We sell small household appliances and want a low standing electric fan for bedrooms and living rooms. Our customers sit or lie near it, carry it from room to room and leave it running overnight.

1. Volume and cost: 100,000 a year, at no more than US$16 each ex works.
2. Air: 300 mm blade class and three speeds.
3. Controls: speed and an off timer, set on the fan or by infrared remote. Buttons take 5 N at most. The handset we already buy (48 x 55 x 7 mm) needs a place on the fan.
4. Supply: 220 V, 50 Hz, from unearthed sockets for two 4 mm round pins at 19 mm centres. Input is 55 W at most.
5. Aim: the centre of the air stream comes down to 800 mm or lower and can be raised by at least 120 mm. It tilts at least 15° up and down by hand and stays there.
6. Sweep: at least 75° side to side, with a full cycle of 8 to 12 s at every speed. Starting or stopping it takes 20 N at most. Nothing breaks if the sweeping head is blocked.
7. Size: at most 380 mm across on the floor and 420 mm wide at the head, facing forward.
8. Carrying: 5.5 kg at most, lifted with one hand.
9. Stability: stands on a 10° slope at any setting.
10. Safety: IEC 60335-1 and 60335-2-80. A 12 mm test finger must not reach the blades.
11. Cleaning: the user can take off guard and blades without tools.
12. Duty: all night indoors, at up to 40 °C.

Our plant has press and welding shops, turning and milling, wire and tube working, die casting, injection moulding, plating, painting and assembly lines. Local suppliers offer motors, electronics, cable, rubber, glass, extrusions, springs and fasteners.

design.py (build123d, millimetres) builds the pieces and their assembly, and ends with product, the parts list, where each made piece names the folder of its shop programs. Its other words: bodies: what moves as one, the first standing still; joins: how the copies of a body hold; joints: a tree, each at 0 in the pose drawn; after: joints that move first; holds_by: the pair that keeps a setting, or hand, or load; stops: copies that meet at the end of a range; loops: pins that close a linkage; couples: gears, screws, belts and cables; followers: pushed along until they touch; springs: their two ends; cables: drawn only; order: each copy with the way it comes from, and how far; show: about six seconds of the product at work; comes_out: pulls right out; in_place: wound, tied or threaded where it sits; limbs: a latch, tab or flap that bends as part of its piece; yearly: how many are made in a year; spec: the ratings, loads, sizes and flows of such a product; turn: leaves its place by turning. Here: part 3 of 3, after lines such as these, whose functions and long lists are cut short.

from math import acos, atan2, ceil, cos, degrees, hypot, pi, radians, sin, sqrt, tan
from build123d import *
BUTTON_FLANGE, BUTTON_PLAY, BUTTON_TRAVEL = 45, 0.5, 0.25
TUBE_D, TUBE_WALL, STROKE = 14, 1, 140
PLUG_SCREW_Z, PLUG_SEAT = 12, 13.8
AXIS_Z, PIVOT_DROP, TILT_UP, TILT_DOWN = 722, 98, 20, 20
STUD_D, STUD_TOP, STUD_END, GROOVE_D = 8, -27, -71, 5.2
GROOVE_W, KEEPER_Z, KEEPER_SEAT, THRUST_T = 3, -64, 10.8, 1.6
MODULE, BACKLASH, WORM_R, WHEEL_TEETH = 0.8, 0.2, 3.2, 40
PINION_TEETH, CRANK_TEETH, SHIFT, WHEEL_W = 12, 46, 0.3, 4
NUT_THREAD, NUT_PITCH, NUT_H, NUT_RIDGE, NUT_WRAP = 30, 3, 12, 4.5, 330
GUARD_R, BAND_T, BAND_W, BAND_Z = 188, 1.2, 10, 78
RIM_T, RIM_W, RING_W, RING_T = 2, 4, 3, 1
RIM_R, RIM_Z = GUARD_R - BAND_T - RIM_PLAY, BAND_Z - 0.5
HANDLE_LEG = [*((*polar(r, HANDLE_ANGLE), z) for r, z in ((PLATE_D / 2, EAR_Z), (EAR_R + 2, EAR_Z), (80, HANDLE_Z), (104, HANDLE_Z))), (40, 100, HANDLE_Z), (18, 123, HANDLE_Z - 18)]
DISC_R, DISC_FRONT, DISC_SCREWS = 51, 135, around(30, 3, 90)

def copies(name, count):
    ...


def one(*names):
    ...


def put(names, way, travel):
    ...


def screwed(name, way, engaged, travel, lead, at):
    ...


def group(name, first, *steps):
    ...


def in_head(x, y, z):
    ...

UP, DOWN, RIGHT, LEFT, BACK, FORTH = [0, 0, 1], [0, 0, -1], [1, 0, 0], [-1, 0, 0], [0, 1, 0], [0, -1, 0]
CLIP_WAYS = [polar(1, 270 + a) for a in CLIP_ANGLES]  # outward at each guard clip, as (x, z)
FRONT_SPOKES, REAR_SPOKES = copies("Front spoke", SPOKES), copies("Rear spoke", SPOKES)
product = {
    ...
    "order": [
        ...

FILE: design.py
        group("rear guard", one("Rear plate"), put(REAR_SPOKES, FORTH, 10), put(one("Rear ring"), BACK, 15), put(one("Rear rim"), FORTH, 10), put(one("Handle"), BACK, 10)),
        put(["@rear guard"], FORTH, 110), screwed("Guard nut", FORTH, 12, 80, NUT_PITCH, in_head(0, 0, 0)), put(one("Impeller"), FORTH, 70),
        group("cap", one("Cap insert"), put(one("Blade cap"), FORTH, 15)), put(["@cap"], FORTH, 15),
        group("front guard", one("Front plate"), put(FRONT_SPOKES, FORTH, 10), put(one("Front ring"), BACK, 40), put(one("Rim band"), BACK, 15), put(one("Top hook"), UP, 15),
              *[step for k, (x, z) in enumerate(CLIP_WAYS, 1) for step in (put([f"Guard clip-{k}"], [x, 0, z], 12), put([f"Clip rivet-{2 * k - 1}", f"Clip rivet-{2 * k}"], [x, 0, z], 10))],
              put(one("Centre disc"), FORTH, 10), put(copies("Disc screw", len(DISC_SCREWS)), BACK, 15)),
        {"put": ["@front guard"], "turn": {"at": in_head(0, -RIM_Z, RIM_R - RIM_T), "axis": LEFT, "angle": 4}, "path": [[0, 0, 9], [0, -70, 9]]},
    ],
    "show": [
        {"move": {"press 2": BUTTON_TRAVEL}, "seconds": 0.2}, {"move": {"press 2": 0}, "light": True, "seconds": 0.2},
        {"move": {"spin": 360 * WHEEL_TEETH * CRANK_TEETH / PINION_TEETH}, "seconds": 4.2, "steady": True},
        {"move": {"loosen": 360}, "seconds": 0.3}, {"move": {"height": STROKE}, "seconds": 0.8}, {"move": {"loosen": 0, "tilt": -TILT_UP}, "seconds": 0.6},
    ],

    "spec": {"volts": 220, "watts": 40, "grams": 4800, "size": [2 * GUARD_R, None, AXIS_Z + GUARD_R],
             "loads": [{"on": "Handle-1", "newtons": 48, "way": UP, "at": in_head(0, -HANDLE_LEG[-1][2], HANDLE_LEG[-1][1])}]},
}
for name, start, end, z in ("Stop plug", PLUG_SEAT, TUBE_D / 2, PLUG_SCREW_Z), ("Neck", -KEEPER_SEAT, -STUD_D / 2, KEEPER_Z):
    product["pieces"][name]["threads"] = [{"male": False, "d": 3, "pitch": 0.5, "from": [start, 0, z], "to": [end, 0, z]}]
